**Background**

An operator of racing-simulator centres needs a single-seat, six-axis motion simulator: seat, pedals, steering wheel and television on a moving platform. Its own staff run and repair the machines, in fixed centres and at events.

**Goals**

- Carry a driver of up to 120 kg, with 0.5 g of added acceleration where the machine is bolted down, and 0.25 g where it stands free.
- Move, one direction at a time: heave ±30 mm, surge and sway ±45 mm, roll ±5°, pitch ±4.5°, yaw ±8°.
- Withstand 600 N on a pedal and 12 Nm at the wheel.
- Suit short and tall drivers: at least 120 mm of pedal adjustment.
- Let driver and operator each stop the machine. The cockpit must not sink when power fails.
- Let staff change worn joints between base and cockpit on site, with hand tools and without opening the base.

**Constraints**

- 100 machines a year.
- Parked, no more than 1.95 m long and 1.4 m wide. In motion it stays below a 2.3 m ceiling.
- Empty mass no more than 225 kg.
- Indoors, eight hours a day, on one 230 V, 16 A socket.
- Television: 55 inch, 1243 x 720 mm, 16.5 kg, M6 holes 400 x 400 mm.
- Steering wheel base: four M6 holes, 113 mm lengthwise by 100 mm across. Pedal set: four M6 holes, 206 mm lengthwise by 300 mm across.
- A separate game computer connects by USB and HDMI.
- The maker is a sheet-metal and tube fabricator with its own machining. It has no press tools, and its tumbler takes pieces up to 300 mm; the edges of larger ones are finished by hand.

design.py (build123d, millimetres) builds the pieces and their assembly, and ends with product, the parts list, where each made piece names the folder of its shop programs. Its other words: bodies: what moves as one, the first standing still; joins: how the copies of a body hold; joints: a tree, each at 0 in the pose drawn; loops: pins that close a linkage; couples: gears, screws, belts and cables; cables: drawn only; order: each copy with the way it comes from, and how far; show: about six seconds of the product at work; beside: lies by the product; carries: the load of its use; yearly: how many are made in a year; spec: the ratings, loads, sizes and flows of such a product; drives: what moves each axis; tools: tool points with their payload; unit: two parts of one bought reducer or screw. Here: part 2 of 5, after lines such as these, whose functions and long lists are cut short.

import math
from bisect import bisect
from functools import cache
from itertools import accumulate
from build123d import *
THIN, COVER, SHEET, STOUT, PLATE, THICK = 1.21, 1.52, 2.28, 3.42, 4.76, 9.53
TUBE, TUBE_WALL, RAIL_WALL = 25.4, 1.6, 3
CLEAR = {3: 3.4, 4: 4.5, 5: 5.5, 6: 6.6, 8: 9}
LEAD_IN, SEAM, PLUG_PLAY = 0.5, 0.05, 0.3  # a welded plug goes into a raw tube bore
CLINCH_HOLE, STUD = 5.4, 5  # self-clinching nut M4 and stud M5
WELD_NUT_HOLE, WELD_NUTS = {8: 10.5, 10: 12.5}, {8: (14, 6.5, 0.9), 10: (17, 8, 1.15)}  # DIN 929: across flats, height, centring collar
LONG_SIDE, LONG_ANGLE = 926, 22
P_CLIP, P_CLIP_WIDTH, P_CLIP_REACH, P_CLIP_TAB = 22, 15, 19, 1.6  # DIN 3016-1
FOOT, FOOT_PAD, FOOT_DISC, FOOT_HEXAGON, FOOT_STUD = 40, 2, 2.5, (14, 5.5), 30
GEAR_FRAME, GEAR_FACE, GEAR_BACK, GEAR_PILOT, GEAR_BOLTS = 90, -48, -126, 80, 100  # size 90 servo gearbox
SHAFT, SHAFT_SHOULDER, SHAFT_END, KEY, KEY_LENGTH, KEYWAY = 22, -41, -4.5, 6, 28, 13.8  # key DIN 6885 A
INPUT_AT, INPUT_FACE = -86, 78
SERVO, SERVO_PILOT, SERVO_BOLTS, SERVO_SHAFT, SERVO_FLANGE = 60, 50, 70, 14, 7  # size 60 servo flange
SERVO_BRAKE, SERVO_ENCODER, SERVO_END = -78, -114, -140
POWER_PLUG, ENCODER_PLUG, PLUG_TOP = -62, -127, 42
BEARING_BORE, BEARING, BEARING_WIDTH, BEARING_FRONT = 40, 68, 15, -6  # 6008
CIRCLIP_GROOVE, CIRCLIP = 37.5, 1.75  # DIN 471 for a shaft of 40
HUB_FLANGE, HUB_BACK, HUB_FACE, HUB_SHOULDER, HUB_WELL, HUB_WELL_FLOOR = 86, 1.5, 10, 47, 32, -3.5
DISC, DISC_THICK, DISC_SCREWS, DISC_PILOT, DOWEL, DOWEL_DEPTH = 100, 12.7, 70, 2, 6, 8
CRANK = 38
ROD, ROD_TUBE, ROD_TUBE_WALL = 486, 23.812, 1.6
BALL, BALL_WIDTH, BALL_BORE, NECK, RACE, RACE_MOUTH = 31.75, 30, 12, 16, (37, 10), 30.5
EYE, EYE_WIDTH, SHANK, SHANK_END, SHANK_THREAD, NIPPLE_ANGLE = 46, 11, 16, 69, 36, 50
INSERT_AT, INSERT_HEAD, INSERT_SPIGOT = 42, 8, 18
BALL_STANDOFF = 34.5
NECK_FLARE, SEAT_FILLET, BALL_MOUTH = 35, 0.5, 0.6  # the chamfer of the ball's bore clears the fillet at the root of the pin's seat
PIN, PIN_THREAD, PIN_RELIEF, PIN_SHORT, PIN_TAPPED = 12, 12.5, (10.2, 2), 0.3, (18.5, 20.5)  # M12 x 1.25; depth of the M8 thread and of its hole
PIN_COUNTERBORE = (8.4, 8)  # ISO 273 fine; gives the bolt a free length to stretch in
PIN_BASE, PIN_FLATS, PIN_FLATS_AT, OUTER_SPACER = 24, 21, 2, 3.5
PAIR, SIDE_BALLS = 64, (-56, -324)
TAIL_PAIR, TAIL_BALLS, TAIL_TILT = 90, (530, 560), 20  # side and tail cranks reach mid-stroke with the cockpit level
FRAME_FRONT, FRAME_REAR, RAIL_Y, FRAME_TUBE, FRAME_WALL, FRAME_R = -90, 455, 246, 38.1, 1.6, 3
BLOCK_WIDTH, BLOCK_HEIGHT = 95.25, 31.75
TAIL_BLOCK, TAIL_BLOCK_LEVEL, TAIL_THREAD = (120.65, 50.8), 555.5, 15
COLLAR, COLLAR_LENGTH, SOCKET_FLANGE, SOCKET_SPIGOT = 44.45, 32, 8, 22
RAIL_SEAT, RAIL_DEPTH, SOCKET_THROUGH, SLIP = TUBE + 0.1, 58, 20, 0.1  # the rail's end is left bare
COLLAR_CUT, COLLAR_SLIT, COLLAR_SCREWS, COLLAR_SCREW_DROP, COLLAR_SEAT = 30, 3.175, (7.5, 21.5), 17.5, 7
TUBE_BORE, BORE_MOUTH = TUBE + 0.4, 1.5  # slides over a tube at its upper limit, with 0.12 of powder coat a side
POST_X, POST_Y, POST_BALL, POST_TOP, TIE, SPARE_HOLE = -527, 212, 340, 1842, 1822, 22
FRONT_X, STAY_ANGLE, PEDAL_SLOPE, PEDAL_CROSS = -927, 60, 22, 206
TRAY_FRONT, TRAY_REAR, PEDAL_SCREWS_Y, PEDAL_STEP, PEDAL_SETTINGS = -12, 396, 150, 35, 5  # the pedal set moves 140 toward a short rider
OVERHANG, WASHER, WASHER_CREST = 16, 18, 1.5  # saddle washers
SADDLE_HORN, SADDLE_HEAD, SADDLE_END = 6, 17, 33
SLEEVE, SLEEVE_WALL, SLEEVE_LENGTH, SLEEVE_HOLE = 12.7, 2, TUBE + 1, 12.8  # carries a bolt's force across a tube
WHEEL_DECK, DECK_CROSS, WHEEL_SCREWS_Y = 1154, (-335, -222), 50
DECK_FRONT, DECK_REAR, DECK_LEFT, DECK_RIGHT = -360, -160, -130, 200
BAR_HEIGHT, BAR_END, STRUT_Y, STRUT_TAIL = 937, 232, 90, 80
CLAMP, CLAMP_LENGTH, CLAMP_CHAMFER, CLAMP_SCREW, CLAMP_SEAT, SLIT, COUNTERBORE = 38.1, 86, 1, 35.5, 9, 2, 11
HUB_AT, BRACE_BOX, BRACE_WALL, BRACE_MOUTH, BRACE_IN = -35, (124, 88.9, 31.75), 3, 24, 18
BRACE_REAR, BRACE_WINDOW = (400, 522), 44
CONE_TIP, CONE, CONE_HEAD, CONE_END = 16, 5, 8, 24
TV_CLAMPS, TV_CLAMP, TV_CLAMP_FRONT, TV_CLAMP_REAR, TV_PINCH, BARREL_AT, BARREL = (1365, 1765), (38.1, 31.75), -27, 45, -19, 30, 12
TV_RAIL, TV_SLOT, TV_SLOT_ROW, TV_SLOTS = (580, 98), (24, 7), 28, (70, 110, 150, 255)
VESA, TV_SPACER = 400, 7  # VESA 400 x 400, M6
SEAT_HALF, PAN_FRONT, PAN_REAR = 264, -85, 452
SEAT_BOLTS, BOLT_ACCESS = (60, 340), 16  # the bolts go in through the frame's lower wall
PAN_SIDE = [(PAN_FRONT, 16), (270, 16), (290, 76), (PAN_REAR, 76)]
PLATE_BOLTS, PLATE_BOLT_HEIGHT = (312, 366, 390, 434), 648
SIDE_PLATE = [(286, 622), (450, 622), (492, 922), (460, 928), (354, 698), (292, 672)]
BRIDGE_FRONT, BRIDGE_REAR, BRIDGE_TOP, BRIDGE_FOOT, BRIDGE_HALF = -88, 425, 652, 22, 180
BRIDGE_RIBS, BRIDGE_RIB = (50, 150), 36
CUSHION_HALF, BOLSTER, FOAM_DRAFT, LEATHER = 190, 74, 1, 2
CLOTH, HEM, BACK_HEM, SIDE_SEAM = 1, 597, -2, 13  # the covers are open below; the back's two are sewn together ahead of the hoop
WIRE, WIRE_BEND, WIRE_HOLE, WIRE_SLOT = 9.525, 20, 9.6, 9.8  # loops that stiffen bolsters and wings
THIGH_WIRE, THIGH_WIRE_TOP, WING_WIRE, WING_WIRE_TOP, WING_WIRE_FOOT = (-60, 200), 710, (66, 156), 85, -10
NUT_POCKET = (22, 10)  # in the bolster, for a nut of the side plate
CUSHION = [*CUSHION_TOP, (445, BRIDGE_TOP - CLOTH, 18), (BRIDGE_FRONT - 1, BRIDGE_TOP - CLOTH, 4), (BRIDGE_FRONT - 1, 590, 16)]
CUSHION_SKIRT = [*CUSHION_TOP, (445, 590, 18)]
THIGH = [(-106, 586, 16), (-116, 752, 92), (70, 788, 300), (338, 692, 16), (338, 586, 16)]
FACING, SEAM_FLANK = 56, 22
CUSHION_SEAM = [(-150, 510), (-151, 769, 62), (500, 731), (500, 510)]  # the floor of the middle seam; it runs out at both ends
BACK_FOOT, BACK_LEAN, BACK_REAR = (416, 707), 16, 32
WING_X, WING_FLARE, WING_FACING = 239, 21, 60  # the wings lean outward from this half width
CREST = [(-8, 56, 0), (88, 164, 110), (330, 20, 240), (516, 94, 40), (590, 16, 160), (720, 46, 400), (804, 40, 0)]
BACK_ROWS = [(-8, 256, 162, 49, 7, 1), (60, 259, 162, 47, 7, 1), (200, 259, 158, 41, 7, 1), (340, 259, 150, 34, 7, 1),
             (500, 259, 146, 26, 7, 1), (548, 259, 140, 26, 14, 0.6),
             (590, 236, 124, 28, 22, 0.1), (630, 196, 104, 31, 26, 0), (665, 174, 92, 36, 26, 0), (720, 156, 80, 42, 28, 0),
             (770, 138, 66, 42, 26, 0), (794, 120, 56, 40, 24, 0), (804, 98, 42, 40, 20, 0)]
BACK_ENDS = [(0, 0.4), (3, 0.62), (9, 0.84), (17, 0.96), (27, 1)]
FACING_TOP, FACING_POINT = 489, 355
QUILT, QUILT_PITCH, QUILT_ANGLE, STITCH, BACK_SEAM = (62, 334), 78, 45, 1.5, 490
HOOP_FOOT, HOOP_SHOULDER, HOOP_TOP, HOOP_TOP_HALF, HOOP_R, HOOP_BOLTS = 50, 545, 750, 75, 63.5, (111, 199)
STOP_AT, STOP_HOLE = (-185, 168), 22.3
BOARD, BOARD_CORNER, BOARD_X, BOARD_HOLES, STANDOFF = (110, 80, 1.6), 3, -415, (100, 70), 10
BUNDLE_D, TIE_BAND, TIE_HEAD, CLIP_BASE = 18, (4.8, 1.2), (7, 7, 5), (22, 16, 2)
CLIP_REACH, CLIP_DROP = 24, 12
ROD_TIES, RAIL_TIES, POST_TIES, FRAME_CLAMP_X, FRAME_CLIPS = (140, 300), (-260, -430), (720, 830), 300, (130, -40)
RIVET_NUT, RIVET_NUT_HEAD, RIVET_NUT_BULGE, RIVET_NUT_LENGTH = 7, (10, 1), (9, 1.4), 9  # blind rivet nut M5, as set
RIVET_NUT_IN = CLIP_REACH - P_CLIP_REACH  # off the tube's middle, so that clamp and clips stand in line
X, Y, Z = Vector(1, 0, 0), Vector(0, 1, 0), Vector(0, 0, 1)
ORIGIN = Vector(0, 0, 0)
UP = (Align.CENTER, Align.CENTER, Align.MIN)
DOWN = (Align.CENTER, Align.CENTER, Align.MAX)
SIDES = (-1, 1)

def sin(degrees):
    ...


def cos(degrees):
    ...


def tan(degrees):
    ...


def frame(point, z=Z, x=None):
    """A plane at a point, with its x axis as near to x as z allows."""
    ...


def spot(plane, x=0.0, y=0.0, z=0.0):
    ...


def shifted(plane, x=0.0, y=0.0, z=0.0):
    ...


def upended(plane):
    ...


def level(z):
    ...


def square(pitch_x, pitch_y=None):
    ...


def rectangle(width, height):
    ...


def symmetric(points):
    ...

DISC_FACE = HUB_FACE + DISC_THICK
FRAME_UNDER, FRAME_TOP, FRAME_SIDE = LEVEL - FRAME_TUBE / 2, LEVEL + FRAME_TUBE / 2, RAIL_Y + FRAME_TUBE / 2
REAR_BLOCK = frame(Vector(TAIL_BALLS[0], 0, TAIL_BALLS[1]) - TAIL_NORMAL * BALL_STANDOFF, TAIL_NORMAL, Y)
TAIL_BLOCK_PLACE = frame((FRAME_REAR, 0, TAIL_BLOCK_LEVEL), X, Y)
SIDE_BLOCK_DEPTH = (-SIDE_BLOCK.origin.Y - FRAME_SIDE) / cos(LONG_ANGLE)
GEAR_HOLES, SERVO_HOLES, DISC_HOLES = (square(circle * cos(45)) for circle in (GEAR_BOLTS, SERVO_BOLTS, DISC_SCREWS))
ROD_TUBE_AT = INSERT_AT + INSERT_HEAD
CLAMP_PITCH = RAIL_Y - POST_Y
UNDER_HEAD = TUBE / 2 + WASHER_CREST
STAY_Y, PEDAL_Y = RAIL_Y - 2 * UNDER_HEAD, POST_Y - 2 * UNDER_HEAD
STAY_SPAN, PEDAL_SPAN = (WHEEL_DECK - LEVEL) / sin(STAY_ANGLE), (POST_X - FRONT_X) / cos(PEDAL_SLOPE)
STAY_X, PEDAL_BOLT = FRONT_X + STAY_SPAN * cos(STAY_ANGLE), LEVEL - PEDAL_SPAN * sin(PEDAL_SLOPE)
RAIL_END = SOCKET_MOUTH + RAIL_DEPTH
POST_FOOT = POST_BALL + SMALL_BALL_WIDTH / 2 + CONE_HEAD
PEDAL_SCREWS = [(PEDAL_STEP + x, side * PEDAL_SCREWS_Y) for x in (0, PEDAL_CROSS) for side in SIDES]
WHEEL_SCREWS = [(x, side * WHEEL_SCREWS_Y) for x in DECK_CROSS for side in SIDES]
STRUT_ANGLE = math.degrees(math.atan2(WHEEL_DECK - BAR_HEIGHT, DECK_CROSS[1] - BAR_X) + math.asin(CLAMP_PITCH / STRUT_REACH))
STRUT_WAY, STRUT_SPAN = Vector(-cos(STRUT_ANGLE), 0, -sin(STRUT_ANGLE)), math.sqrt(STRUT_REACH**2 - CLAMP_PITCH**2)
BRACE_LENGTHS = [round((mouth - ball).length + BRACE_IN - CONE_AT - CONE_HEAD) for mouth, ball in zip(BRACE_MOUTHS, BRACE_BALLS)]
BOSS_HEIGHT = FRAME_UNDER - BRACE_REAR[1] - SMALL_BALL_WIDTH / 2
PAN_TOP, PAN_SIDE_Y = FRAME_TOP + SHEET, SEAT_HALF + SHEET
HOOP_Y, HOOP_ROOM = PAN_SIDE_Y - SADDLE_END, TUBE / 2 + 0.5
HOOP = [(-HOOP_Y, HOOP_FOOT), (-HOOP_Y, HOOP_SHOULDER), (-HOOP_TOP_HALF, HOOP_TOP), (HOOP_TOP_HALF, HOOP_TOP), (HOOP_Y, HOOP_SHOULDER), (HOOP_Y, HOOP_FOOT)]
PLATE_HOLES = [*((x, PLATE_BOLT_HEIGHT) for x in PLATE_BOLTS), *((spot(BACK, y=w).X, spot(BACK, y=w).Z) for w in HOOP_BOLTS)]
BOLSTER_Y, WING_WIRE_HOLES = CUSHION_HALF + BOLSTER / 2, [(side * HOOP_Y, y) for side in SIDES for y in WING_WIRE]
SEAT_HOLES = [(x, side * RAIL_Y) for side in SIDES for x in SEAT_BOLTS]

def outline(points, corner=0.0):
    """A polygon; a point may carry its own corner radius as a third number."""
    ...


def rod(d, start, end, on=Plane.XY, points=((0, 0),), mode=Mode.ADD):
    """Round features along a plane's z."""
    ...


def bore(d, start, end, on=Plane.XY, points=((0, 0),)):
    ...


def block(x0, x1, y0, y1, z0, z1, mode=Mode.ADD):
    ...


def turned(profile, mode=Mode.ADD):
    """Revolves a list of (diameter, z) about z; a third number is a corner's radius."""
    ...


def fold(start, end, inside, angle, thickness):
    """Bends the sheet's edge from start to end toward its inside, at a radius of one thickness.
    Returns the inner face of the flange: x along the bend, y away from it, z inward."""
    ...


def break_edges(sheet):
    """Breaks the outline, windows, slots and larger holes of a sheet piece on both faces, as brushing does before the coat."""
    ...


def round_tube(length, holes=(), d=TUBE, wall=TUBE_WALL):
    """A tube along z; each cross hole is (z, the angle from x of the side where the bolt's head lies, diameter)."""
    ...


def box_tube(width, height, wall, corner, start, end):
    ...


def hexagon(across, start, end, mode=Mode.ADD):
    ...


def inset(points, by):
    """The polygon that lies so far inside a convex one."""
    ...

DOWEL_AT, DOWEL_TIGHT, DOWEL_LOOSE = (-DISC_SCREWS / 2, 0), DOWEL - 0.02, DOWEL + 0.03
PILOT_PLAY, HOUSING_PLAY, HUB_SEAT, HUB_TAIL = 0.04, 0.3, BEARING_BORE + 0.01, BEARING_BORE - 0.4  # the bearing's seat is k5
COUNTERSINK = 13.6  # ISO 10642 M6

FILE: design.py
@cache
def make_crank_disc():
    c, pilot, nose = LEAD_IN, HUB_WELL - PILOT_PLAY, HUB_FACE - DISC_PILOT
    with BuildPart() as disc:
        turned([(0, nose), (pilot - 2 * c, nose), (pilot, nose + c), (pilot, HUB_FACE), (DISC - 2 * c, HUB_FACE),
                (DISC, HUB_FACE + c), (DISC, DISC_FACE - c), (DISC - 2 * c, DISC_FACE), (0, DISC_FACE)])
        with Locations(*[(x, y, DISC_FACE) for x, y in DISC_HOLES]):
            CounterSinkHole(CLEAR[6] / 2, COUNTERSINK / 2, counter_sink_angle=90)
        bore(PIN, HUB_FACE, DISC_FACE, points=[(CRANK, 0)])
        bore(DOWEL_LOOSE, HUB_FACE, HUB_FACE + DOWEL_DEPTH, points=[DOWEL_AT])
    return disc.part


SPACER_HOLE, HEAD_RELIEF = 8.2, 0.5  # the chamfer clears the fillet under an ISO 4762 M8 head, which ends at 9.2
PIN_SEAT, PIN_END, SPACER_END = BALL_BORE - PILOT_PLAY, BALL_WIDTH / 2 - PIN_SHORT, BALL_WIDTH / 2 + OUTER_SPACER
PIN_CONE = (PIN_BASE - NECK) / 2 / tan(NECK_FLARE)


@cache
def make_joint_pin(standoff=BALL_STANDOFF):
    """Screwed home by its flats. The seat ends short of the ball's face, so that the outer spacer clamps the ball against the cone."""
    (relief, width), (tapped, drilled), end, c, core = PIN_RELIEF, PIN_TAPPED, standoff + PIN_END, LEAD_IN, 6.8
    shoulder, (clear, free) = standoff - BALL_WIDTH / 2, PIN_COUNTERBORE
    with BuildPart() as pin:
        turned([(0, -PIN_THREAD), (relief, -PIN_THREAD), (PIN, (PIN - relief) / 2 - PIN_THREAD), (PIN, -width), (relief, -width), (relief, 0),
                (PIN_BASE, 0), (PIN_BASE, shoulder - PIN_CONE), (NECK, shoulder), (PIN_SEAT, shoulder, SEAT_FILLET),
                (PIN_SEAT, end - c), (PIN_SEAT - 2 * c, end), (0, end)])
        turned([(0, end), (clear, end), (clear, end - free), (8, end - free), (8, end - tapped),
                (core, end - tapped), (core, end - drilled), (0, end - drilled - core / 2 / tan(59))], Mode.SUBTRACT)
        for side in SIDES:
            block(side * PIN_FLATS / 2, side * PIN_BASE, -PIN_BASE, PIN_BASE, PIN_FLATS_AT, standoff, Mode.SUBTRACT)
    return pin.part


@cache
def make_outer_spacer():
    with BuildPart() as spacer:
        turned([(SPACER_HOLE + 2 * HEAD_RELIEF, 0), (NECK, 0), (NECK, OUTER_SPACER), (SPACER_HOLE, OUTER_SPACER), (SPACER_HOLE, HEAD_RELIEF)])
    return spacer.part


def plug_profile(thread, start, head, end, d=TUBE, wall=TUBE_WALL):
    """From the rim of a plug's head, along the spigot that goes into the tube, and back through the thread."""
    spigot = d - 2 * wall - PLUG_PLAY
    return [(d, head), (spigot, head), (spigot, end - LEAD_IN), (spigot - 2 * LEAD_IN, end), (thread, end), (thread, start)]


@cache
def make_rod_insert():
    with BuildPart() as insert:
        turned([(ROD_TUBE, 0), *plug_profile(SHANK, 0, INSERT_HEAD, INSERT_HEAD + INSERT_SPIGOT, ROD_TUBE, ROD_TUBE_WALL)])
    return insert.part


@cache
def make_rod_tube():
    with BuildPart() as tube:
        round_tube(ROD - 2 * ROD_TUBE_AT, d=ROD_TUBE, wall=ROD_TUBE_WALL)
    return tube.part


# ======================================================================================================================
# Cockpit
# ======================================================================================================================
FRAME_LENGTH, FRAME_INSIDE = FRAME_REAR - FRAME_FRONT, 2 * RAIL_Y - FRAME_TUBE
SOCKET_FIT = FRAME_TUBE - 2 * FRAME_WALL - PLUG_PLAY
RAIL_LENGTH = RAIL_END - FRONT_X - SADDLE_HEAD
RAIL_MOUTH, RAIL_MOUTH_DEPTH = 22.225, SADDLE_END - SADDLE_HEAD + 1  # a 7/8 inch drill
# Each round tube: its length, and its cross holes as (distance along it, angle from its x to the bolt's head, diameter)
TUBES = {
    "upright": (POST_TOP - POST_FOOT, [(PEDAL_BOLT - SPARE_HOLE - POST_FOOT, 0, CLEAR[8]), *((z - POST_FOOT, 0, SLEEVE_HOLE) for z in (PEDAL_BOLT, TIE))]),
    "front tube": (2 * (RAIL_Y + OVERHANG), [(RAIL_Y + OVERHANG + side * y, angle + 180, SLEEVE_HOLE) for side in SIDES
                                             for y, angle in ((RAIL_Y, 0), (STAY_Y, STAY_ANGLE), (PEDAL_Y, -PEDAL_SLOPE))]),
    "stay": (round(STAY_SPAN + OVERHANG - SADDLE_HEAD), [(STAY_SPAN - SADDLE_HEAD, 180, SLEEVE_HOLE)]),
    "pedal side tube": (round(PEDAL_SPAN + OVERHANG - SADDLE_HEAD), [(PEDAL_CROSS - SADDLE_HEAD, 0, SLEEVE_HOLE), (PEDAL_SPAN - SADDLE_HEAD, 180, SLEEVE_HOLE)]),
    "pedal cross tube": (2 * (PEDAL_Y - SADDLE_HEAD), []),
    "deck side tube": (round(DECK_CROSS[1] - STAY_X + 2 * OVERHANG), [(x - STAY_X + OVERHANG, 0, SLEEVE_HOLE) for x in (STAY_X, *DECK_CROSS)]),
    "deck cross tube": (2 * (RAIL_Y - SADDLE_HEAD), [(RAIL_Y - SADDLE_HEAD + side * WHEEL_SCREWS_Y, 270, SLEEVE_HOLE) for side in SIDES]),
    "strut cross tube": (2 * (RAIL_Y - SADDLE_HEAD), [(RAIL_Y - SADDLE_HEAD + side * y, angle, SLEEVE_HOLE) for side in SIDES
                                                      for y, angle in ((WHEEL_SCREWS_Y, 270), (STRUT_Y, 180 - STRUT_ANGLE))]),
    "strut": (round(STRUT_SPAN + STRUT_TAIL - SADDLE_HEAD), []),
    "cross bar": (2 * BAR_END, []),
    "top tie": (2 * (POST_Y - SADDLE_HEAD), []),
    "front brace tube": (BRACE_LENGTHS[0], []),
    "rear brace tube": (BRACE_LENGTHS[1], []),
}


@cache
def make_tube(name):
    with BuildPart() as tube:
        round_tube(*TUBES[name])
    return tube.part


@cache
def make_rail():
    """The rails carry the whole front as cantilevers, so their wall is thick; the front end is drilled out for the saddle plug."""
    with BuildPart() as rail:
        round_tube(RAIL_LENGTH, wall=RAIL_WALL)
        turned([(0, 0), (RAIL_MOUTH, 0), (RAIL_MOUTH, RAIL_MOUTH_DEPTH), (0, RAIL_MOUTH_DEPTH + RAIL_MOUTH / 2 / tan(59))], Mode.SUBTRACT)
    return rail.part


@cache
def make_crush_sleeve():
    """Passes through both walls of a tube that runs along x. Its ends have the tube's round, so saddle washer and plug bear on them all round;
    the seams are ground flush, so that clamps slide over them."""
    with BuildPart() as sleeve:
        rod(SLEEVE, -SLEEVE_LENGTH / 2, SLEEVE_LENGTH / 2)
        bore(SLEEVE - 2 * SLEEVE_WALL, -TUBE, TUBE)
        rod(TUBE, -SLEEVE, SLEEVE, frame(ORIGIN, X), mode=Mode.INTERSECT)
    return sleeve.part


@cache
def make_frame_side():
    with BuildPart() as tube:
        box_tube(FRAME_TUBE, FRAME_TUBE, FRAME_WALL, FRAME_R, 0, FRAME_LENGTH)
        for x in SEAT_BOLTS:
            bore(CLEAR[8], 0, FRAME_TUBE, frame((0, 0, x - FRAME_FRONT), X))
            bore(BOLT_ACCESS, -FRAME_TUBE, 0, frame((0, 0, x - FRAME_FRONT), X))
        bore(RIVET_NUT, -FRAME_TUBE, 0, frame((0, RIVET_NUT_IN, FRAME_CLAMP_X - FRAME_FRONT), X))  # stays empty in the left tube
    return tube.part


@cache
def make_frame_cross():
    with BuildPart() as tube:
        box_tube(FRAME_TUBE, FRAME_TUBE, FRAME_WALL, FRAME_R, 0, FRAME_INSIDE)
    return tube.part


@cache
def make_side_joint_block():
    with BuildPart() as wedge:
        Box(BLOCK_WIDTH, BLOCK_HEIGHT, 2 * SIDE_BLOCK_DEPTH, align=DOWN)
        split(bisect_by=frame((0, 0, -SIDE_BLOCK_DEPTH), (sin(LONG_ANGLE), 0, cos(LONG_ANGLE))))
        bore(PIN, -2 * SIDE_BLOCK_DEPTH, 0, points=[(side * PAIR / 2, 0) for side in SIDES])
    return wedge.part


TAIL_FACE = Plane(TAIL_BLOCK_PLACE.location.inverse() * REAR_BLOCK.location)
TAIL_BLOCK_DEPTH = TAIL_FACE.origin.Z + TAIL_FACE.origin.Y * tan(TAIL_TILT)


@cache
def make_tail_joint_block():
    drill, deep = 10.8, TAIL_THREAD + 5
    with BuildPart() as wedge:
        Box(*TAIL_BLOCK, 2 * TAIL_BLOCK_DEPTH, align=UP)
        split(bisect_by=TAIL_FACE, keep=Keep.BOTTOM)
        for hole in (shifted(TAIL_FACE, side * TAIL_PAIR / 2) for side in SIDES):
            bore(PIN, -TAIL_THREAD - 2, 0, hole)
            bore(drill, -deep, 0, hole)
            with Locations(upended(hole.offset(-deep))):
                Cone(drill / 2, 0, drill / 2 / tan(59), align=UP, mode=Mode.SUBTRACT)
    return wedge.part


COLLAR_SCREW_PLACES = [frame((COLLAR_SEAT, -COLLAR_SCREW_DROP, z), X) for z in COLLAR_SCREWS]


@cache
def make_rail_socket():
    """The square flange is welded all round the frame's tube. A cross cut frees one side of the collar, and two screws draw it on to the rail;
    the other side stays whole from top to bottom, and carries the bending."""
    c, flange = LEAD_IN, COLLAR_LENGTH + SOCKET_FLANGE
    end = flange + SOCKET_SPIGOT
    with BuildPart() as socket:
        turned([(0, 0), (COLLAR - 2 * c, 0), (COLLAR, c), (COLLAR, COLLAR_LENGTH), (SOCKET_FIT, COLLAR_LENGTH), (SOCKET_FIT, end - c), (SOCKET_FIT - 2 * c, end), (0, end)])
        with BuildSketch(level(COLLAR_LENGTH)):
            RectangleRounded(FRAME_TUBE, FRAME_TUBE, FRAME_R)
        extrude(amount=SOCKET_FLANGE)
        turned([(0, 0), (RAIL_SEAT + 2 * c, 0), (RAIL_SEAT, c), (RAIL_SEAT, RAIL_DEPTH), (SOCKET_THROUGH, RAIL_DEPTH), (SOCKET_THROUGH, end), (0, end)], Mode.SUBTRACT)
        block(-COLLAR_SLIT / 2, COLLAR, -COLLAR, COLLAR, COLLAR_CUT - SLIT / 2, COLLAR_CUT + SLIT / 2, Mode.SUBTRACT)
        block(-COLLAR_SLIT / 2, COLLAR_SLIT / 2, -COLLAR, 0, 0, COLLAR_CUT - COLLAR_SLIT / 2 + SLIT / 2, Mode.SUBTRACT)
        bore(COLLAR_SLIT, 0, COLLAR, frame((0, 0, COLLAR_CUT - COLLAR_SLIT / 2 + SLIT / 2), -Y))
        for screw in COLLAR_SCREW_PLACES:
            pinch_hole(screw, COLLAR_SEAT, COLLAR)
    return socket.part


@cache
def make_saddle_plug():
    """Ends a tube on the side of another, which runs along x through the origin."""
    with BuildPart() as plug:
        turned([(TUBE, SADDLE_HORN), *plug_profile(8, SADDLE_HORN, SADDLE_HEAD, SADDLE_END)])
        bore(TUBE, -TUBE, TUBE, frame(ORIGIN, X, Z))
    return plug.part


@cache
def make_cone_plug():
    with BuildPart() as plug:
        turned([(CONE_TIP, 0), (TUBE, CONE), *plug_profile(10, 0, CONE_HEAD, CONE_END)])
    return plug.part


@cache
def make_brace_boss():
    with BuildPart() as boss:
        turned([(10, 0), (CONE_TIP, 0), (TUBE, CONE), (TUBE, BOSS_HEIGHT), (10, BOSS_HEIGHT)])
    return boss.part


@cache
def make_brace_hub():
    length, width, height = BRACE_BOX
    with BuildPart() as hub:
        box_tube(width, height, BRACE_WALL, BRACE_WALL + 0.5, -length / 2, length / 2)
        bore(BRACE_WINDOW, 0, height, frame(ORIGIN, Y))
    return hub.part


# The two ends of a cross clamp: z along the tube, x toward the end, y toward the head of the pinch screw
CLAMP_ENDS = [frame((0, 0, -CLAMP_PITCH / 2), X, -Z), frame((0, 0, CLAMP_PITCH / 2), Y, Z)]
CLAMP_SCREWS = [frame(spot(end, CLAMP_SCREW - CLAMP_PITCH / 2, CLAMP_SEAT), end.y_dir) for end in CLAMP_ENDS]


def pinch_hole(screw, gap, reach):
    """Counterbored and clear on the head's side of a slit, tapped beyond it."""
    bore(6, -reach, 0, screw)
    bore(CLEAR[6], -gap, 0, screw)
    bore(COUNTERBORE, 0, reach, screw)


@cache
def make_cross_clamp():
    half, c = CLAMP_LENGTH / 2, CLAMP_CHAMFER
    with BuildPart() as clamp:
        turned([(0, -half), (CLAMP - 2 * c, -half), (CLAMP, c - half), (CLAMP, half - c), (CLAMP - 2 * c, half), (0, half)])
        for end, screw in zip(CLAMP_ENDS, CLAMP_SCREWS):
            with Locations(end.offset(CLAMP / 2), upended(end).offset(CLAMP / 2)):
                CounterSinkHole(TUBE_BORE / 2, TUBE_BORE / 2 + BORE_MOUTH, counter_sink_angle=90)
            with Locations(end):
                Box(half, SLIT, 2 * CLAMP, align=(Align.MIN, Align.CENTER, Align.CENTER), mode=Mode.SUBTRACT)
            pinch_hole(screw, CLAMP_SEAT, CLAMP)
    return clamp.part


TV_PINCH_SCREW, TV_BOLT_END = frame((TV_PINCH, -CLAMP_SEAT, 0), -Y), BARREL_AT - 10


@cache
def make_tv_clamp():
    width, height = TV_CLAMP
    with BuildPart() as clamp:
        block(TV_CLAMP_FRONT, TV_CLAMP_REAR, -width / 2, width / 2, -height / 2, height / 2)
        bore(TUBE_BORE, -height, height)
        chamfer(clamp.edges().filter_by(GeomType.CIRCLE), BORE_MOUTH)
        block(TV_CLAMP_FRONT, 0, -SLIT / 2, SLIT / 2, -height, height, Mode.SUBTRACT)
        pinch_hole(TV_PINCH_SCREW, CLAMP_SEAT, width)
        bore(BARREL + SLIP, -width, width, frame((BARREL_AT, 0, 0), Y))
        bore(CLEAR[8], TV_BOLT_END, TV_CLAMP_REAR, frame(ORIGIN, X))
    return clamp.part

@cache
def make_tv_rail(brushed=True):
    with BuildPart() as rail:
        with BuildSketch():
            RectangleRounded(*TV_RAIL, 10)
            with Locations(*[(side * x, row * TV_SLOT_ROW) for x in (*TV_SLOTS, VESA / 2) for side in SIDES for row in SIDES]):
                SlotOverall(*TV_SLOT, mode=Mode.SUBTRACT)
        extrude(amount=STOUT)
        bore(CLEAR[8], 0, STOUT, points=[(side * POST_Y, 0) for side in SIDES])
        if brushed:
            break_edges(rail.part)
    return rail.part


@cache
def make_pedal_tray(brushed=True):
    with BuildPart() as tray:
        extrude(outline(symmetric([(x, PEDAL_Y + TUBE / 2) for x in (TRAY_FRONT, TRAY_REAR)]), 10), SHEET)
        bore(CLEAR[6], 0, SHEET, points=[(x + k * PEDAL_STEP, y) for x, y in PEDAL_SCREWS for k in range(PEDAL_SETTINGS)])
        if brushed:
            break_edges(tray.part)
    return tray.part


@cache
def make_deck_plate(brushed=True):
    with BuildPart() as plate:
        extrude(outline([(DECK_FRONT, DECK_LEFT), (DECK_REAR, DECK_LEFT), (DECK_REAR, DECK_RIGHT), (DECK_FRONT, DECK_RIGHT)], 12), STOUT)
        bore(CLEAR[6], 0, STOUT, points=WHEEL_SCREWS)
        bore(24, 0, STOUT, points=[(DECK_CROSS[1] + 10, side * STRUT_Y) for side in SIDES])  # room for the strut bolts
        bore(STOP_HOLE, 0, STOUT, points=[STOP_AT])
        if brushed:
            break_edges(plate.part)
    return plate.part


# ======================================================================================================================
# Seat: moulded foam on a steel frame, under cloth covers with leather facings. The panels of each cover are drawn as one skin
# ======================================================================================================================
@cache
def make_seat_pan(brushed=True):
    half, length = SEAT_HALF - SHEET, PAN_REAR - PAN_FRONT
    with BuildPart() as pan:
        block(PAN_FRONT, PAN_REAR, -half, half, 0, SHEET)
        tongue = BRIDGE_FRONT - BRIDGE_FOOT - 4  # under the bridge's front foot
        extrude(outline([(PAN_FRONT, -BRIDGE_HALF), (PAN_FRONT, BRIDGE_HALF), (tongue, BRIDGE_HALF, 4), (tongue, -BRIDGE_HALF, 4)]), SHEET)
        for side in SIDES:
            ends = [Vector(x, side * half, SHEET) for x in (PAN_FRONT, PAN_REAR)]
            wall = fold(*ends[::-side], Z, 90, SHEET)
            along = lambda x: (x - PAN_FRONT) if side > 0 else (PAN_REAR - x)
            extrude(wall * outline([(along(PAN_FRONT), 0), *((along(x), h, 5) for x, h in PAN_SIDE), (along(PAN_REAR), 0)]), -SHEET)
            bore(WELD_NUT_HOLE[8], -SHEET, 0, wall, [(along(x), PLATE_BOLT_HEIGHT - PAN_TOP - SHEET) for x in PLATE_BOLTS])
        bore(WELD_NUT_HOLE[8], 0, SHEET, points=SEAT_HOLES)
        bore(WIRE_HOLE, 0, SHEET, points=[(x, side * BOLSTER_Y) for x in THIGH_WIRE for side in SIDES])
        with BuildSketch():  # lightening window
            with Locations(((BRIDGE_FRONT + BRIDGE_REAR) / 2, 0)):
                RectangleRounded(length - 170, 2 * BRIDGE_HALF, 30)
        extrude(amount=SHEET, mode=Mode.SUBTRACT)
        if brushed:
            break_edges(pan.part)
    return pan.part


@cache
def make_cushion_bridge(brushed=True):
    """A hat section on the pan that carries the cushion; z = 0 is the underside of its top."""
    width, drop = 2 * BRIDGE_HALF, BRIDGE_TOP - PAN_TOP - 4 * COVER
    with BuildPart() as bridge:
        block(BRIDGE_FRONT + 2 * COVER, BRIDGE_REAR - 2 * COVER, -BRIDGE_HALF, BRIDGE_HALF, 0, COVER)
        for x, way in ((BRIDGE_FRONT + 2 * COVER, -1), (BRIDGE_REAR - 2 * COVER, 1)):
            leg = fold(Vector(x, way * BRIDGE_HALF, 0), Vector(x, -way * BRIDGE_HALF, 0), -Z, 90, COVER)
            extrude(leg * outline([(0, 0), (width, 0), (width, drop), (0, drop)]), -COVER)
            foot = fold(spot(leg, 0, drop, -COVER), spot(leg, width, drop, -COVER), -leg.z_dir, 90, COVER)
            extrude(foot * outline([(0, 0), (width, 0), (width, BRIDGE_FOOT, 4), (0, BRIDGE_FOOT, 4)]), -COVER)
        if brushed:
            break_edges(bridge.part)
    return bridge.part


@cache
def make_bridge_rib():
    """Stands under the bridge from leg to leg; y = 0 is its upper edge."""
    front, rear, relief = BRIDGE_FRONT + COVER, BRIDGE_REAR - COVER, 3
    with BuildPart() as rib:
        extrude(outline([(front + relief, 0), (rear - relief, 0), (rear, -relief), (rear, -BRIDGE_RIB), (front, -BRIDGE_RIB), (front, -relief)]), COVER)
    return rib.part


@cache
def make_seat_side_plate(brushed=True):
    with BuildPart() as plate:
        extrude(outline(SIDE_PLATE, 8), PLATE)
        bore(CLEAR[8], 0, PLATE, points=PLATE_HOLES)
        if brushed:
            break_edges(plate.part)
    return plate.part


def rounded_line(points):
    """A line through (x, y, corner radius)."""
    with BuildLine() as line:
        FilletPolyline(*[p[:2] for p in points], radius=[p[2] for p in points[1:-1]])
    return line.wire()


@cache
def make_back_hoop():
    with BuildPart() as hoop:
        with BuildSketch(frame((*HOOP[0], 0), Y)):
            Circle(TUBE / 2)
            Circle(TUBE / 2 - TUBE_WALL, mode=Mode.SUBTRACT)
        sweep(path=rounded_line([(*p, HOOP_R) for p in HOOP]))
        bore(WIRE_HOLE, 0, TUBE, points=WING_WIRE_HOLES)
    return hoop.part


THIGH_LOOP = [(THIGH_WIRE[0], FRAME_TOP), *((x, THIGH_WIRE_TOP) for x in THIGH_WIRE), (THIGH_WIRE[1], FRAME_TOP)]
WING_LOOP = [(WING_WIRE[0], WING_WIRE_FOOT), *((x, WING_WIRE_TOP) for x in WING_WIRE), (WING_WIRE[1], WING_WIRE_FOOT)]


def wire_loop(corners):
    with BuildPart() as loop:
        with BuildSketch(frame((*corners[0], 0), Y)):
            Circle(WIRE / 2)
        sweep(path=rounded_line([(*p, WIRE_BEND) for p in corners]))
    return loop.part


@cache
def make_bolster_wire():
    return wire_loop(THIGH_LOOP)


@cache
def make_wing_wire():
    return wire_loop(WING_LOOP)


def wire_slot(top, span, depth):
    """The room for a loop in the foam, with its draft; top: the middle of the loop's top, x along it and z toward its feet."""
    with BuildPart() as slot:
        extrude(top.offset(-WIRE_SLOT / 2) * outline(rectangle(span + WIRE_SLOT, WIRE_SLOT), 3), depth, taper=-FOAM_DRAFT)
    return slot.part


def hoop_outline(grow):
    """What the hoop's centre line encloses, so much larger all round."""
    return outline([(*p, HOOP_R + grow if 0 < k < 5 else 6) for k, p in enumerate(inset(HOOP, -grow))])


@cache
def make_back_panel():
    with BuildPart() as panel:
        extrude(hoop_outline(6), THIN)
    return panel.part


def pad(profile, width, edge, under):
    """A side profile with its draft to either side, and rounded edges, so far under the cloth's face; z runs across the seat."""
    with BuildPart() as foam:
        with BuildSketch():
            add(outline(profile))
            if under:
                offset(amount=-under)
        extrude(amount=width / 2 - under, taper=FOAM_DRAFT)
        fillet(foam.faces().sort_by(Axis.Z)[-1].edges(), edge - under)
        mirror(about=Plane.XY)
    return foam.part


def cushion_shape(profile, under):
    with BuildPart() as flanks:
        with BuildSketch():
            add(outline(CUSHION_SEAM))
            if under:
                offset(amount=-under / cos(SEAM_FLANK))
        extrude(amount=CUSHION_HALF + 1, taper=-SEAM_FLANK)
        mirror(about=Plane.XY)
    with BuildPart() as cushion:
        add(pad(profile, 2 * CUSHION_HALF, 14, under))
        add(flanks.part, mode=Mode.INTERSECT)
    return cushion.part


def bolster_shape(under):
    d, depth = NUT_POCKET
    with BuildPart() as bolster:
        add(pad(THIGH, BOLSTER, (BOLSTER - FACING) / 2, under))
        with Locations(*[frame((*PLATE_HOLES[0], side * (BOLSTER / 2 - depth - under)), Z * side) for side in SIDES]):
            Cone(d / 2 + under, d / 2 + under + 3, depth + 2, align=UP, mode=Mode.SUBTRACT)
    return bolster.part


def slip_cover(outside, inside):
    """Cloth that is pulled over a pad from above."""
    with BuildPart() as cover:
        add(outside)
        add(inside, mode=Mode.SUBTRACT)
        split(bisect_by=frame((0, HEM, 0), Y))
    return cover.part


@cache
def make_cushion():
    return cushion_shape(CUSHION, CLOTH)


@cache
def make_cushion_cover():
    """Its skirt hides the bridge."""
    return slip_cover(cushion_shape(CUSHION_SKIRT, 0), cushion_shape(CUSHION_SKIRT, CLOTH))


def bolster_slot(depth=THIGH_WIRE_TOP - FRAME_UNDER):
    return wire_slot(frame((sum(THIGH_WIRE) / 2, THIGH_WIRE_TOP, 0), -Y, X), THIGH_WIRE[1] - THIGH_WIRE[0], depth)


@cache
def make_thigh_bolster():
    with BuildPart() as bolster:
        add(bolster_shape(CLOTH))
        add(bolster_slot(), mode=Mode.SUBTRACT)
    return bolster.part


@cache
def make_bolster_cover():
    return slip_cover(bolster_shape(0), bolster_shape(CLOTH))


def band(line, width):
    """Leather laid on the left of a line, across z."""
    with BuildSketch() as section:
        with BuildLine():
            add(line.offset_2d(LEATHER, side=Side.LEFT))
        make_face()
    extrude(section.sketch, width / 2, both=True)


def toward(a, b, distance):
    point = Vector(a[:2]) + (Vector(b[:2]) - Vector(a[:2])).normalized() * distance
    return point.X, point.Y, 0


THIGH_LINE = [toward(THIGH[0], THIGH[1], 16), THIGH[1], THIGH[2], toward(THIGH[3], THIGH[2], 12)]


@cache
def make_thigh_facing():
    with BuildPart() as facing:
        band(rounded_line(THIGH_LINE), FACING)
    return facing.part


def through(rows, at):
    """The row at a height, on curves that pass through the given rows and never overshoot them."""
    rates = [[(v - u) / (b[0] - a[0]) for u, v in zip(a, b)] for a, b in zip(rows, rows[1:])]
    slopes = [rates[0], *([2 * p * q / (p + q) if p * q > 0 else 0 for p, q in zip(a, b)] for a, b in zip(rates, rates[1:])), rates[-1]]
    k = min(bisect([row[0] for row in rows], at), len(rows) - 1) - 1
    step = rows[k + 1][0] - rows[k][0]
    t = (at - rows[k][0]) / step
    return [(1 + 2 * t) * (1 - t) ** 2 * a + t * (1 - t) ** 2 * step * p + t * t * (3 - 2 * t) * b + t * t * (t - 1) * step * q
            for a, b, p, q in zip(rows[k], rows[k + 1], slopes[k], slopes[k + 1])]


def back_section(height, crest, fullness, under):
    """Across the back, so far under the cloth's face: middle panel, the slope up to each wing, its crest, its side and the rear."""
    _, half, middle, depth, edge, share = through(BACK_ROWS, height)
    depth, rear, draft = depth * fullness, BACK_REAR * fullness, tan(2 * FOAM_DRAFT)
    up, out = Vector(sin(WING_FLARE * share), cos(WING_FLARE * share)), Vector(cos(WING_FLARE * share), -sin(WING_FLARE * share))
    outer = Vector(WING_X * share + (half - edge - crest * draft) * (1 - share), 0) + up * (crest * fullness)
    inner = outer - out * (WING_FACING * min(1, half / WING_X))
    side, run = outer + out * edge - up * (edge * fullness), inner.X - middle
    curves = [[(middle, depth), (middle + 0.4 * run, depth + 0.25 * (inner.Y - depth)), inner - out * min(0.4 * run, 14), inner],
              [inner, outer],
              [outer, outer + out * (0.55 * edge), side + up * (0.55 * edge * fullness), side],
              [side, side - up * (side.Y / 3), (half, 0.65 * side.Y), (half, 0)],
              [(half, 0), (half - rear * draft, -0.7 * rear), (half - 6, -rear), (half - 16, -rear)]]
    chain = [Vector(0, depth), Vector(curves[0][0]), *(Vector(p) for points in curves for p in points[1:]), Vector(0, -rear)]
    normals = [(b - a).normalized().cross(Z) for a, b in zip(chain, chain[1:])]
    chain = [p + (a + b) * (under / (1 + a.dot(b))) for p, a, b in zip(chain[1:], normals, normals[1:])]
    starts = [0, *accumulate(len(points) - 1 for points in curves)]
    inward = under * max(0, (fullness - 1) / (BACK_ENDS[0][1] - 1)) ** 0.5 * math.copysign(1, BACK_SEAM - height)
    with BuildSketch(Plane.XZ.offset(-height - inward)) as section:
        with BuildLine():
            for end in (chain[0], chain[-1]):
                Line((-end.X, end.Y), end)
            for s in SIDES:
                for first, last in zip(starts, starts[1:]):
                    Bezier(*[(s * p.X, p.Y) for p in chain[first : last + 1]])
        make_face()
    return section.sketch.face()


def stitches(under, above, mode):
    """The shallow seams in the middle panel, for a face so far under the cloth's, up to so far above it; they run out at their ends."""
    deep, across = STITCH + under / cos(SEAM_FLANK) + above, through(BACK_ROWS, BACK_SEAM)[2] - 10
    flank = deep / tan(SEAM_FLANK)
    for line in (*quilting(), [(-across, BACK_SEAM), (across, BACK_SEAM)]):
        start, end = (Vector(x, y, through(BACK_ROWS, y)[3] + above) for x, y in line)
        length = (end - start).length
        with Locations(frame((start + end) / 2, frame(start, end - start, Z).y_dir, start - end)):
            Wedge(length + 2 * flank, deep, 2 * flank, flank, flank, length + flank, flank, align=(Align.CENTER, Align.MIN, Align.CENTER), mode=mode)


def quilting():
    low, high = QUILT
    half, run, lines = through(BACK_ROWS, high)[2] - 10, (high - low) / tan(QUILT_ANGLE), []
    for k in range(-8, 8):
        top = (k + 0.5) * QUILT_PITCH
        start, end = max(top - run, -half), min(top, half)
        if end - start > 20:
            lines += [[(s * x, high - (top - x) * tan(QUILT_ANGLE)) for x in (start, end)] for s in SIDES]
    return lines


@cache
def plain_back(under):
    line = rounded_line(CREST)
    crest = [tuple(line @ (k / 200))[:2] for k in range(201)]
    low, high = BACK_ROWS[0][0], BACK_ROWS[-1][0]
    first, last, steps = low + BACK_ENDS[-1][0], high - BACK_ENDS[-1][0], 38
    stations = [*((low + d, f) for d, f in BACK_ENDS), *((first + (last - first) * k / steps, 1) for k in range(1, steps)),
                *((high - d, f) for d, f in reversed(BACK_ENDS))]
    with BuildPart() as back:
        loft([back_section(height, through(crest, max(height, crest[0][0]))[1], fullness, under) for height, fullness in stations])
    return back.part


@cache
def quilted_back():
    """The foam's shape."""
    with BuildPart() as back:
        add(plain_back(CLOTH))
        stitches(CLOTH, 0, Mode.SUBTRACT)
    return back.part


def wing_slots():
    return [wire_slot(frame((side * HOOP_Y, sum(WING_WIRE) / 2, WING_WIRE_TOP), -Z, Y), WING_WIRE[1] - WING_WIRE[0], WING_WIRE_TOP) for side in SIDES]


@cache
def make_back_pad():
    room = HOOP_ROOM
    with BuildPart() as back:
        add(quilted_back())
        add(wing_slots(), mode=Mode.SUBTRACT)
        # recess for the back panel, groove for the hoop and notches for its plugs
        extrude(level(-TUBE / 2) * hoop_outline(room - 4), -BACK_REAR, taper=-FOAM_DRAFT, mode=Mode.SUBTRACT)
        groove = extrude(level(room) * hoop_outline(room), -2 * BACK_REAR, taper=-FOAM_DRAFT, mode=Mode.PRIVATE)
        island = extrude(level(room + 1) * hoop_outline(-room), -3 * BACK_REAR, taper=FOAM_DRAFT, mode=Mode.PRIVATE)
        add(groove - island, mode=Mode.SUBTRACT)
        for s in SIDES:
            for height in HOOP_BOLTS:
                notch = outline([(s * x, height + y * room) for x, y in ((HOOP_Y, -1), (HOOP_Y + 50, -1), (HOOP_Y + 50, 1), (HOOP_Y, 1))])
                extrude(level(room - 0.2) * notch, -2 * BACK_REAR, taper=-FOAM_DRAFT, mode=Mode.SUBTRACT)
    return back.part


@cache
def make_back_cover():
    with BuildPart() as cover:
        add(plain_back(0))
        block(-2 * SEAT_HALF, 2 * SEAT_HALF, BACK_HEM, 2 * BACK_SEAM, SIDE_SEAM, SEAT_HALF, Mode.INTERSECT)
        add(plain_back(CLOTH), mode=Mode.SUBTRACT)
        stitches(CLOTH, -CLOTH / 2, Mode.ADD)
        stitches(0, CLOTH, Mode.SUBTRACT)
    return cover.part


def plug_notches(grow=0.0):
    """Where the hoop's plugs pass the cloth, behind the side plates."""
    with BuildPart() as notches:
        with BuildSketch(Plane.YZ):
            with Locations(*[(height, HOOP_ROOM) for height in HOOP_BOLTS]):
                SlotCenterToCenter(2 * HOOP_ROOM, 2 * (HOOP_ROOM + grow), rotation=90)
        extrude(amount=PAN_SIDE_Y + 10, both=True)
    return notches.part


@cache
def make_rear_cover():
    """The cloth is turned out round the notches."""
    half = BACK_ROWS[1][1] + CLOTH / 4
    with BuildPart() as turned_out:
        add(plug_notches(CLOTH))
        block(-half, half, 0, BACK_SEAM, -BACK_REAR, BACK_REAR, Mode.INTERSECT)
    with BuildPart() as cover:
        add(plain_back(0))
        add(turned_out.part)
        block(-2 * SEAT_HALF, 2 * SEAT_HALF, BACK_HEM, 2 * BACK_SEAM, -SEAT_HALF, SIDE_SEAM, Mode.INTERSECT)
        add(plug_notches(), mode=Mode.SUBTRACT)
        add(plain_back(CLOTH), mode=Mode.SUBTRACT)
    return cover.part


BACK_LINE = [toward(CREST[0], CREST[1], 36), *CREST[1:3],
             toward(CREST[2], CREST[3], math.dist(CREST[2][:2], CREST[3][:2]) * (FACING_TOP - CREST[2][0]) / (CREST[3][0] - CREST[2][0]))]


@cache
def make_right_back_facing():
    """x runs up the back, y along the wing's flare and z toward the middle of the seat; its top ends in a point at the outer edge."""
    slope = Vector(CREST[3][:2]) - Vector(CREST[2][:2])
    top = frame(BACK_LINE[-1], Z.cross(slope), slope)
    with BuildPart() as facing:
        band(rounded_line(BACK_LINE), WING_FACING)
        extrude(top * outline([(FACING_POINT - FACING_TOP, -WING_FACING / 2), (1, -WING_FACING / 2), (1, WING_FACING / 2 - 4)]),
                WING_FACING, both=True, mode=Mode.SUBTRACT)
    return facing.part


@cache
def make_left_back_facing():
    with BuildPart() as facing:
        add(make_right_back_facing())
        mirror(about=Plane.XY, mode=Mode.REPLACE)
    return facing.part


@cache
def make_controller_board():
    with BuildPart() as board:
        with BuildSketch():
            RectangleRounded(*BOARD[:2], BOARD_CORNER)
        extrude(amount=BOARD[2])
        bore(3.2, 0, BOARD[2], points=square(*BOARD_HOLES))
    return board.part


# ======================================================================================================================
# Bought parts
# ======================================================================================================================
CAP_HEADS = {4: (7, 3), 5: (8.5, 4), 6: (10, 5), 8: (13, 6), 10: (16, 8)}  # ISO 4762: head, key
BUTTON_HEADS = {3: (5.7, 1.65, 2), 4: (7.6, 2.2, 2.5), 5: (9.5, 2.75, 3), 6: (10.5, 3.3, 4), 8: (14, 4.4, 5)}  # ISO 7380: head, height, key
PITCH = {3: 0.5, 4: 0.7, 5: 0.8, 6: 1, 8: 1.25, 10: 1.5, 12: 1.25, 16: 2}  # M12 is the joint pins' fine thread


def shank(d, length):
    return [(0, -length), (d - 1, -length), (d, 0.5 - length)]


@cache
def make_cap_screw(d, length):
    head, key = CAP_HEADS[d]
    with BuildPart() as screw:
        turned([*shank(d, length), (d, 0), (head, 0), (head, 0.9 * d), (head - 0.2 * d, d), (0, d)])
        hexagon(key, 0.45 * d, d, Mode.SUBTRACT)
    return screw.part


@cache
def make_button_screw(d, length):
    head, height, key = BUTTON_HEADS[d]
    with BuildPart() as screw:
        with BuildSketch(Plane.XZ):
            with BuildLine():
                Polyline((key * 0.62, height), (0, height), *[(r / 2, z) for r, z in shank(d, length)], (d / 2, 0), (head / 2, 0), (head / 2, 0.15 * height))
                RadiusArc((key * 0.62, height), (head / 2, 0.15 * height), 0.55 * head)
            make_face()
        revolve(axis=Axis.Z)
        hexagon(key, 0.35 * height, height, Mode.SUBTRACT)
    return screw.part


@cache
def make_disc_screw():
    with BuildPart() as screw:
        turned([*shank(6, 20), (6, -3.72), (13.44, 0), (0, 0)])
        hexagon(4, -2.5, 0, Mode.SUBTRACT)
    return screw.part


@cache
def make_nut(d, across, height, collar=0.0):
    with BuildPart() as nut:
        hexagon(across, 0, height)
        turned([(0, 0), (across, 0), (across * 1.16, across * 0.05), (across * 1.16, height - across * 0.05), (across, height), (0, height)], Mode.INTERSECT)
        if collar:
            rod(across - 1, height, height + collar)
        bore(d, 0, height + collar)
    return nut.part


@cache
def make_weld_nut(d):
    """Stands on the sheet at z = 0, with its collar in the hole."""
    across, height, collar = WELD_NUTS[d]
    with BuildPart() as nut:
        hexagon(across, 0, height - collar)
        rod(WELD_NUT_HOLE[d] - SLIP, -collar, 0)
        bore(d, -collar, height)
    return nut.part


@cache
def make_ring(inside, outside, height):
    with BuildPart() as washer:
        rod(outside, 0, height)
        bore(inside, 0, height)
    return washer.part


@cache
def make_dowel():
    with BuildPart() as dowel:
        rod(DOWEL, 0, 14)
        chamfer(dowel.edges().filter_by(GeomType.CIRCLE), 0.6)
    return dowel.part


FOOT_NECK = FOOT_PAD + FOOT_DISC + FOOT_HEXAGON[1]


@cache
def make_foot():
    """Set from outside, 3 in to 10 out, by an open spanner under the skirt; a second one draws the lock nut up against the floor plate."""
    disc, top = FOOT_PAD + FOOT_DISC, FOOT_NECK + FOOT_STUD
    with BuildPart() as foot:
        turned([(0, FOOT_PAD), (FOOT, FOOT_PAD), (FOOT, disc), (10, disc), (10, top - LEAD_IN), (10 - 2 * LEAD_IN, top), (0, top)])
        hexagon(FOOT_HEXAGON[0], disc, FOOT_NECK)
    return foot.part


@cache
def make_foot_pad():
    with BuildPart() as pad:
        rod(FOOT, 0, FOOT_PAD)
    return pad.part


@cache
def make_saddle_washer(hole):
    """On a tube that runs along x through the origin."""
    with BuildPart() as washer:
        rod(WASHER, 0, UNDER_HEAD)
        bore(TUBE, -WASHER, WASHER, frame(ORIGIN, X, Z))
        bore(hole, 0, UNDER_HEAD)
    return washer.part


@cache
def make_clinch_nut():
    with BuildPart() as nut:
        turned([(4, -0.9), (CLINCH_HOLE, -0.9), (CLINCH_HOLE, 0), (7.9, 0), (7.9, 2), (4, 2)])
    return nut.part


@cache
def make_earth_stud():
    with BuildPart() as stud:
        turned([(0, 0), (STUD, 0), (STUD, 11.4), (3.8, 12), (0, 12)])
    return stud.part


@cache
def make_cable_tie(tube):
    """Round a tube along z, and the bundle that lies against it toward x."""
    (width, band), reach = TIE_BAND, (tube + BUNDLE_D) / 2
    with BuildPart() as tie:
        with BuildSketch() as loop:
            for grow, mode in ((band, Mode.ADD), (0, Mode.SUBTRACT)):
                slope = math.degrees(math.asin((tube - BUNDLE_D) / 2 / reach))
                ends = [(0, tube / 2 + grow), (reach, BUNDLE_D / 2 + grow)]
                add(outline([(x + r * sin(slope), side * r * cos(slope)) for side in SIDES for x, r in ends[::side]]), mode=mode)
                for x, r in ends:
                    with Locations((x, 0)):
                        Circle(r, mode=mode)
        extrude(loop.sketch, width / 2, both=True)
        with Locations((reach + BUNDLE_D / 2 + TIE_HEAD[2] / 2 + band / 2, 0)):
            Box(*TIE_HEAD[::-1])
    return tie.part


@cache
def make_conduit_clamp():
    """Lies on z = 0, round a conduit that runs along x; its screw closes the band, which squeezes the slit conduit on to its leads."""
    conduit, half = frame((0, 0, P_CLIP / 2), X), P_CLIP_WIDTH / 2
    with BuildPart() as clamp:
        rod(P_CLIP, -half, half, conduit)
        block(-half, half, -P_CLIP_REACH, 0, 0, P_CLIP_TAB)
        rod(P_CLIP_WIDTH, 0, P_CLIP_TAB, points=[(0, -P_CLIP_REACH)])
        bore(BUNDLE_D, -half, half, conduit)
        bore(CLEAR[5], 0, P_CLIP_TAB, points=[(0, -P_CLIP_REACH)])
    return clamp.part


@cache
def make_rivet_nut():
    """Its head lies on the tube at z = 0, and its shank is upset behind the wall."""
    (head, height), (bulge, fold_height) = RIVET_NUT_HEAD, RIVET_NUT_BULGE
    with BuildPart() as nut:
        rod(head, 0, height)
        rod(RIVET_NUT, -RIVET_NUT_LENGTH, 0)
        rod(bulge, -FRAME_WALL - fold_height, -FRAME_WALL)
        bore(CLEAR[5], -FRAME_WALL - fold_height, height)
        bore(5, -RIVET_NUT_LENGTH, 0)
    return nut.part


@cache
def make_cable_clip():
    """Stuck under a tube at z = 0; the bundle runs along x, beside the tube."""
    length, width, thick = CLIP_BASE
    bundle = frame((0, -CLIP_REACH, -CLIP_DROP), X)
    with BuildPart() as clip:
        block(-length / 2, length / 2, -width / 2, width / 2, -thick, 0)
        block(-5, 5, -CLIP_REACH, 0, -thick - 1, -1)
        rod(BUNDLE_D + 4, -5, 5, bundle)
        bore(BUNDLE_D, -5, 5, bundle)
    return clip.part


INPUT = frame((0, 0, INPUT_AT), X, Y)
KEY_AT = frame((SHAFT / 2 - 3.5, 0, (SHAFT_SHOULDER + SHAFT_END) / 2), X, Z)
JOURNAL, CROWN, RUNNING = 30, 70, 0.06


@cache
def make_gearbox_case():
    with BuildPart() as case:
        with BuildSketch(level(GEAR_BACK)):
            Rectangle(GEAR_FRAME, GEAR_FRAME)
            chamfer(vertices(), 5)
        extrude(amount=GEAR_FACE - GEAR_BACK)
        chamfer(case.faces().sort_by(Axis.Z)[0].edges(), 6)
        rod(GEAR_PILOT - PILOT_PLAY, GEAR_FACE, GEAR_FACE + 6)
        chamfer(case.faces().sort_by(Axis.Z)[-1].edges(), LEAD_IN)
        with BuildSketch(INPUT.offset(GEAR_FRAME / 2)):
            RectangleRounded(SERVO, SERVO, 3)
        extrude(amount=INPUT_FACE - GEAR_FRAME / 2)
        bore(8, GEAR_FACE - 18, GEAR_FACE, points=GEAR_HOLES)
        bore(5, INPUT_FACE - 12, INPUT_FACE, INPUT, SERVO_HOLES)
        bore(SERVO_PILOT, INPUT_FACE - 4, INPUT_FACE, INPUT)
        bore(JOURNAL + RUNNING, GEAR_BACK + 6, GEAR_FACE + 6)
        bore(CROWN + 2, INPUT_AT + 7.5, INPUT_AT + 22.1)
        bore(16 + RUNNING, 0, 29.1, INPUT)
        bore(12 + RUNNING, 0, INPUT_FACE, INPUT)
        bore(26 + RUNNING, INPUT_FACE - 28.1, INPUT_FACE, INPUT)
    return case.part


@cache
def make_gearbox_output():
    with BuildPart() as shaft:
        turned([(0, GEAR_BACK + 6.1), (JOURNAL, GEAR_BACK + 6.1), (JOURNAL, INPUT_AT + 9), (CROWN, INPUT_AT + 9), (CROWN, INPUT_AT + 22), (JOURNAL, INPUT_AT + 22),
                (JOURNAL, SHAFT_SHOULDER), (SHAFT - 0.01, SHAFT_SHOULDER), (SHAFT - 0.01, SHAFT_END - 1), (SHAFT - 2, SHAFT_END), (0, SHAFT_END)])
        bore(8, SHAFT_END - 22, SHAFT_END)
        with BuildSketch(KEY_AT):
            SlotOverall(KEY_LENGTH, KEY)
        extrude(amount=KEY, mode=Mode.SUBTRACT)
    return shaft.part


@cache
def make_gearbox_input():
    """In the servo's coordinates."""
    with BuildPart() as pinion:
        turned([(SERVO_SHAFT, 4.5), (26, 4.5), (26, 28), (12, 28), (12, INPUT_FACE - 29), (16, INPUT_FACE - 29), (16, INPUT_FACE - 17), (0, INPUT_FACE - 17), (0, 26), (SERVO_SHAFT, 26)])
        block(0, 9.2, -2.5, 2.5, 4.5, 26, Mode.SUBTRACT)
    return pinion.part


@cache
def make_key():
    with BuildPart() as key:
        with BuildSketch():
            SlotOverall(KEY_LENGTH, KEY)
        extrude(amount=KEY)
    return key.part


def servo_body(start, end):
    with BuildSketch(level(start)) as section:
        Rectangle(SERVO, SERVO)
        with GridLocations(SERVO, SERVO, 2, 2):
            Circle(13, mode=Mode.SUBTRACT)
    extrude(section.sketch, end - start)


@cache
def make_servo_stator():
    with BuildPart() as stator:
        with BuildSketch():
            RectangleRounded(SERVO, SERVO, 3)
        extrude(amount=-SERVO_FLANGE)
        servo_body(SERVO_BRAKE, -SERVO_FLANGE)
        rod(SERVO_PILOT - PILOT_PLAY, 0, 3)
        block(SERVO / 2, PLUG_TOP, -10, 10, POWER_PLUG - 10, POWER_PLUG + 10)
        bore(CLEAR[5], -SERVO_FLANGE, 0, points=SERVO_HOLES)
        bore(SERVO_SHAFT + RUNNING, SERVO_BRAKE, 3)
        bore(35, -70.1, -15.9)
    return stator.part


@cache
def make_servo_brake():
    with BuildPart() as brake:
        servo_body(SERVO_ENCODER, SERVO_BRAKE)
        bore(SERVO_SHAFT + RUNNING, SERVO_ENCODER, SERVO_BRAKE)
        bore(43, -98.2, -93.8)
    return brake.part


@cache
def make_servo_encoder():
    with BuildPart() as encoder:
        servo_body(SERVO_END, SERVO_ENCODER)
        chamfer(encoder.faces().sort_by(Axis.Z)[0].edges(), 2)
        block(SERVO / 2, PLUG_TOP, -8, 8, ENCODER_PLUG - 8, ENCODER_PLUG + 8)
        bore(38, SERVO_END + 6, SERVO_ENCODER)
    return encoder.part


@cache
def make_servo_rotor():
    with BuildPart() as rotor:
        rod(SERVO_SHAFT, -126, 25)
        for d, start, end in ((34, -70, -16), (42, -98, -94), (32, -128, -126)):  # magnets, brake disc, code disc
            rod(d, start, end)
        block(0, 9, -2.5, 2.5, 6, 24)
    return rotor.part


def raceway(play):
    """The inner ring's outside with its deep groove, in which the balls hold the outer ring."""
    shoulder, floor, middle = 48 + play, 45 + play, BEARING_WIDTH / 2
    return [(shoulder, middle + 3), (floor, middle + 1), (floor, middle - 1), (shoulder, middle - 3)]


@cache
def make_bearing_outer():
    """With its balls and seals."""
    with BuildPart() as race:
        turned([(BEARING, 0), (BEARING, BEARING_WIDTH), (60, BEARING_WIDTH), (60, BEARING_WIDTH - 0.6),
                (48 + RUNNING, BEARING_WIDTH - 0.6), *raceway(RUNNING), (48 + RUNNING, 0.6), (60, 0.6), (60, 0)])
        chamfer(race.edges().filter_by(GeomType.CIRCLE).group_by(SortBy.RADIUS)[-1], 0.6)
    return race.part


@cache
def make_bearing_inner():
    with BuildPart() as race:
        turned([(BEARING_BORE, 0), (BEARING_BORE, BEARING_WIDTH), (48, BEARING_WIDTH), *raceway(0), (48, 0)])
        chamfer(race.edges().filter_by(GeomType.CIRCLE).group_by(SortBy.RADIUS)[0], 0.6)
    return race.part


@cache
def make_circlip():
    with BuildPart() as clip:
        rod(44.5, 0, CIRCLIP, points=[(-0.9, 0)])
        bore(CIRCLIP_GROOVE, 0, CIRCLIP)
        block(0, BEARING, -2, 2, 0, CIRCLIP, Mode.SUBTRACT)
    return clip.part


@cache
def make_rod_eye(eye, width, ball, thread, end):
    """The housing of a rod end: the pin runs along x, the shank along z."""
    with BuildPart() as housing:
        rod(eye, -width / 2, width / 2, frame(ORIGIN, X, Z))
        chamfer(housing.edges().filter_by(GeomType.CIRCLE), 1)
        turned([(0, eye / 2 - 3), (width - 3, eye / 2 - 3), (thread, eye / 2 + 3), (thread, end - 1), (thread - 2, end), (0, end)])
        Sphere(ball / 2 + RUNNING / 2, rotation=(0, 90, 0), mode=Mode.SUBTRACT)
    return housing.part


@cache
def make_rod_end():
    """The race is narrower than the eye that holds it, and is greased through a nipple."""
    race, width = RACE
    nipple = frame(ORIGIN, (0, -sin(NIPPLE_ANGLE), cos(NIPPLE_ANGLE))).offset(EYE / 2)
    with BuildPart() as housing:
        add(make_rod_eye(EYE, EYE_WIDTH, BALL, SHANK, SHANK_END))
        for side in SIDES:
            bore(race, width / 2, EYE_WIDTH, frame(ORIGIN, X * side))
        bore(RACE_MOUTH, -width, width, frame(ORIGIN, X))  # the race's edges are broken
        rod(7, -1, 2.5, nipple)
        rod(5, 2.5, 6, nipple)
    return housing.part


@cache
def make_rod_ball(ball, width, pin):
    with BuildPart() as inner:
        Sphere(ball / 2)
        Box(ball + 1, ball + 1, width, mode=Mode.INTERSECT)
        bore(pin + 0.02, -width, width)
    return inner.part
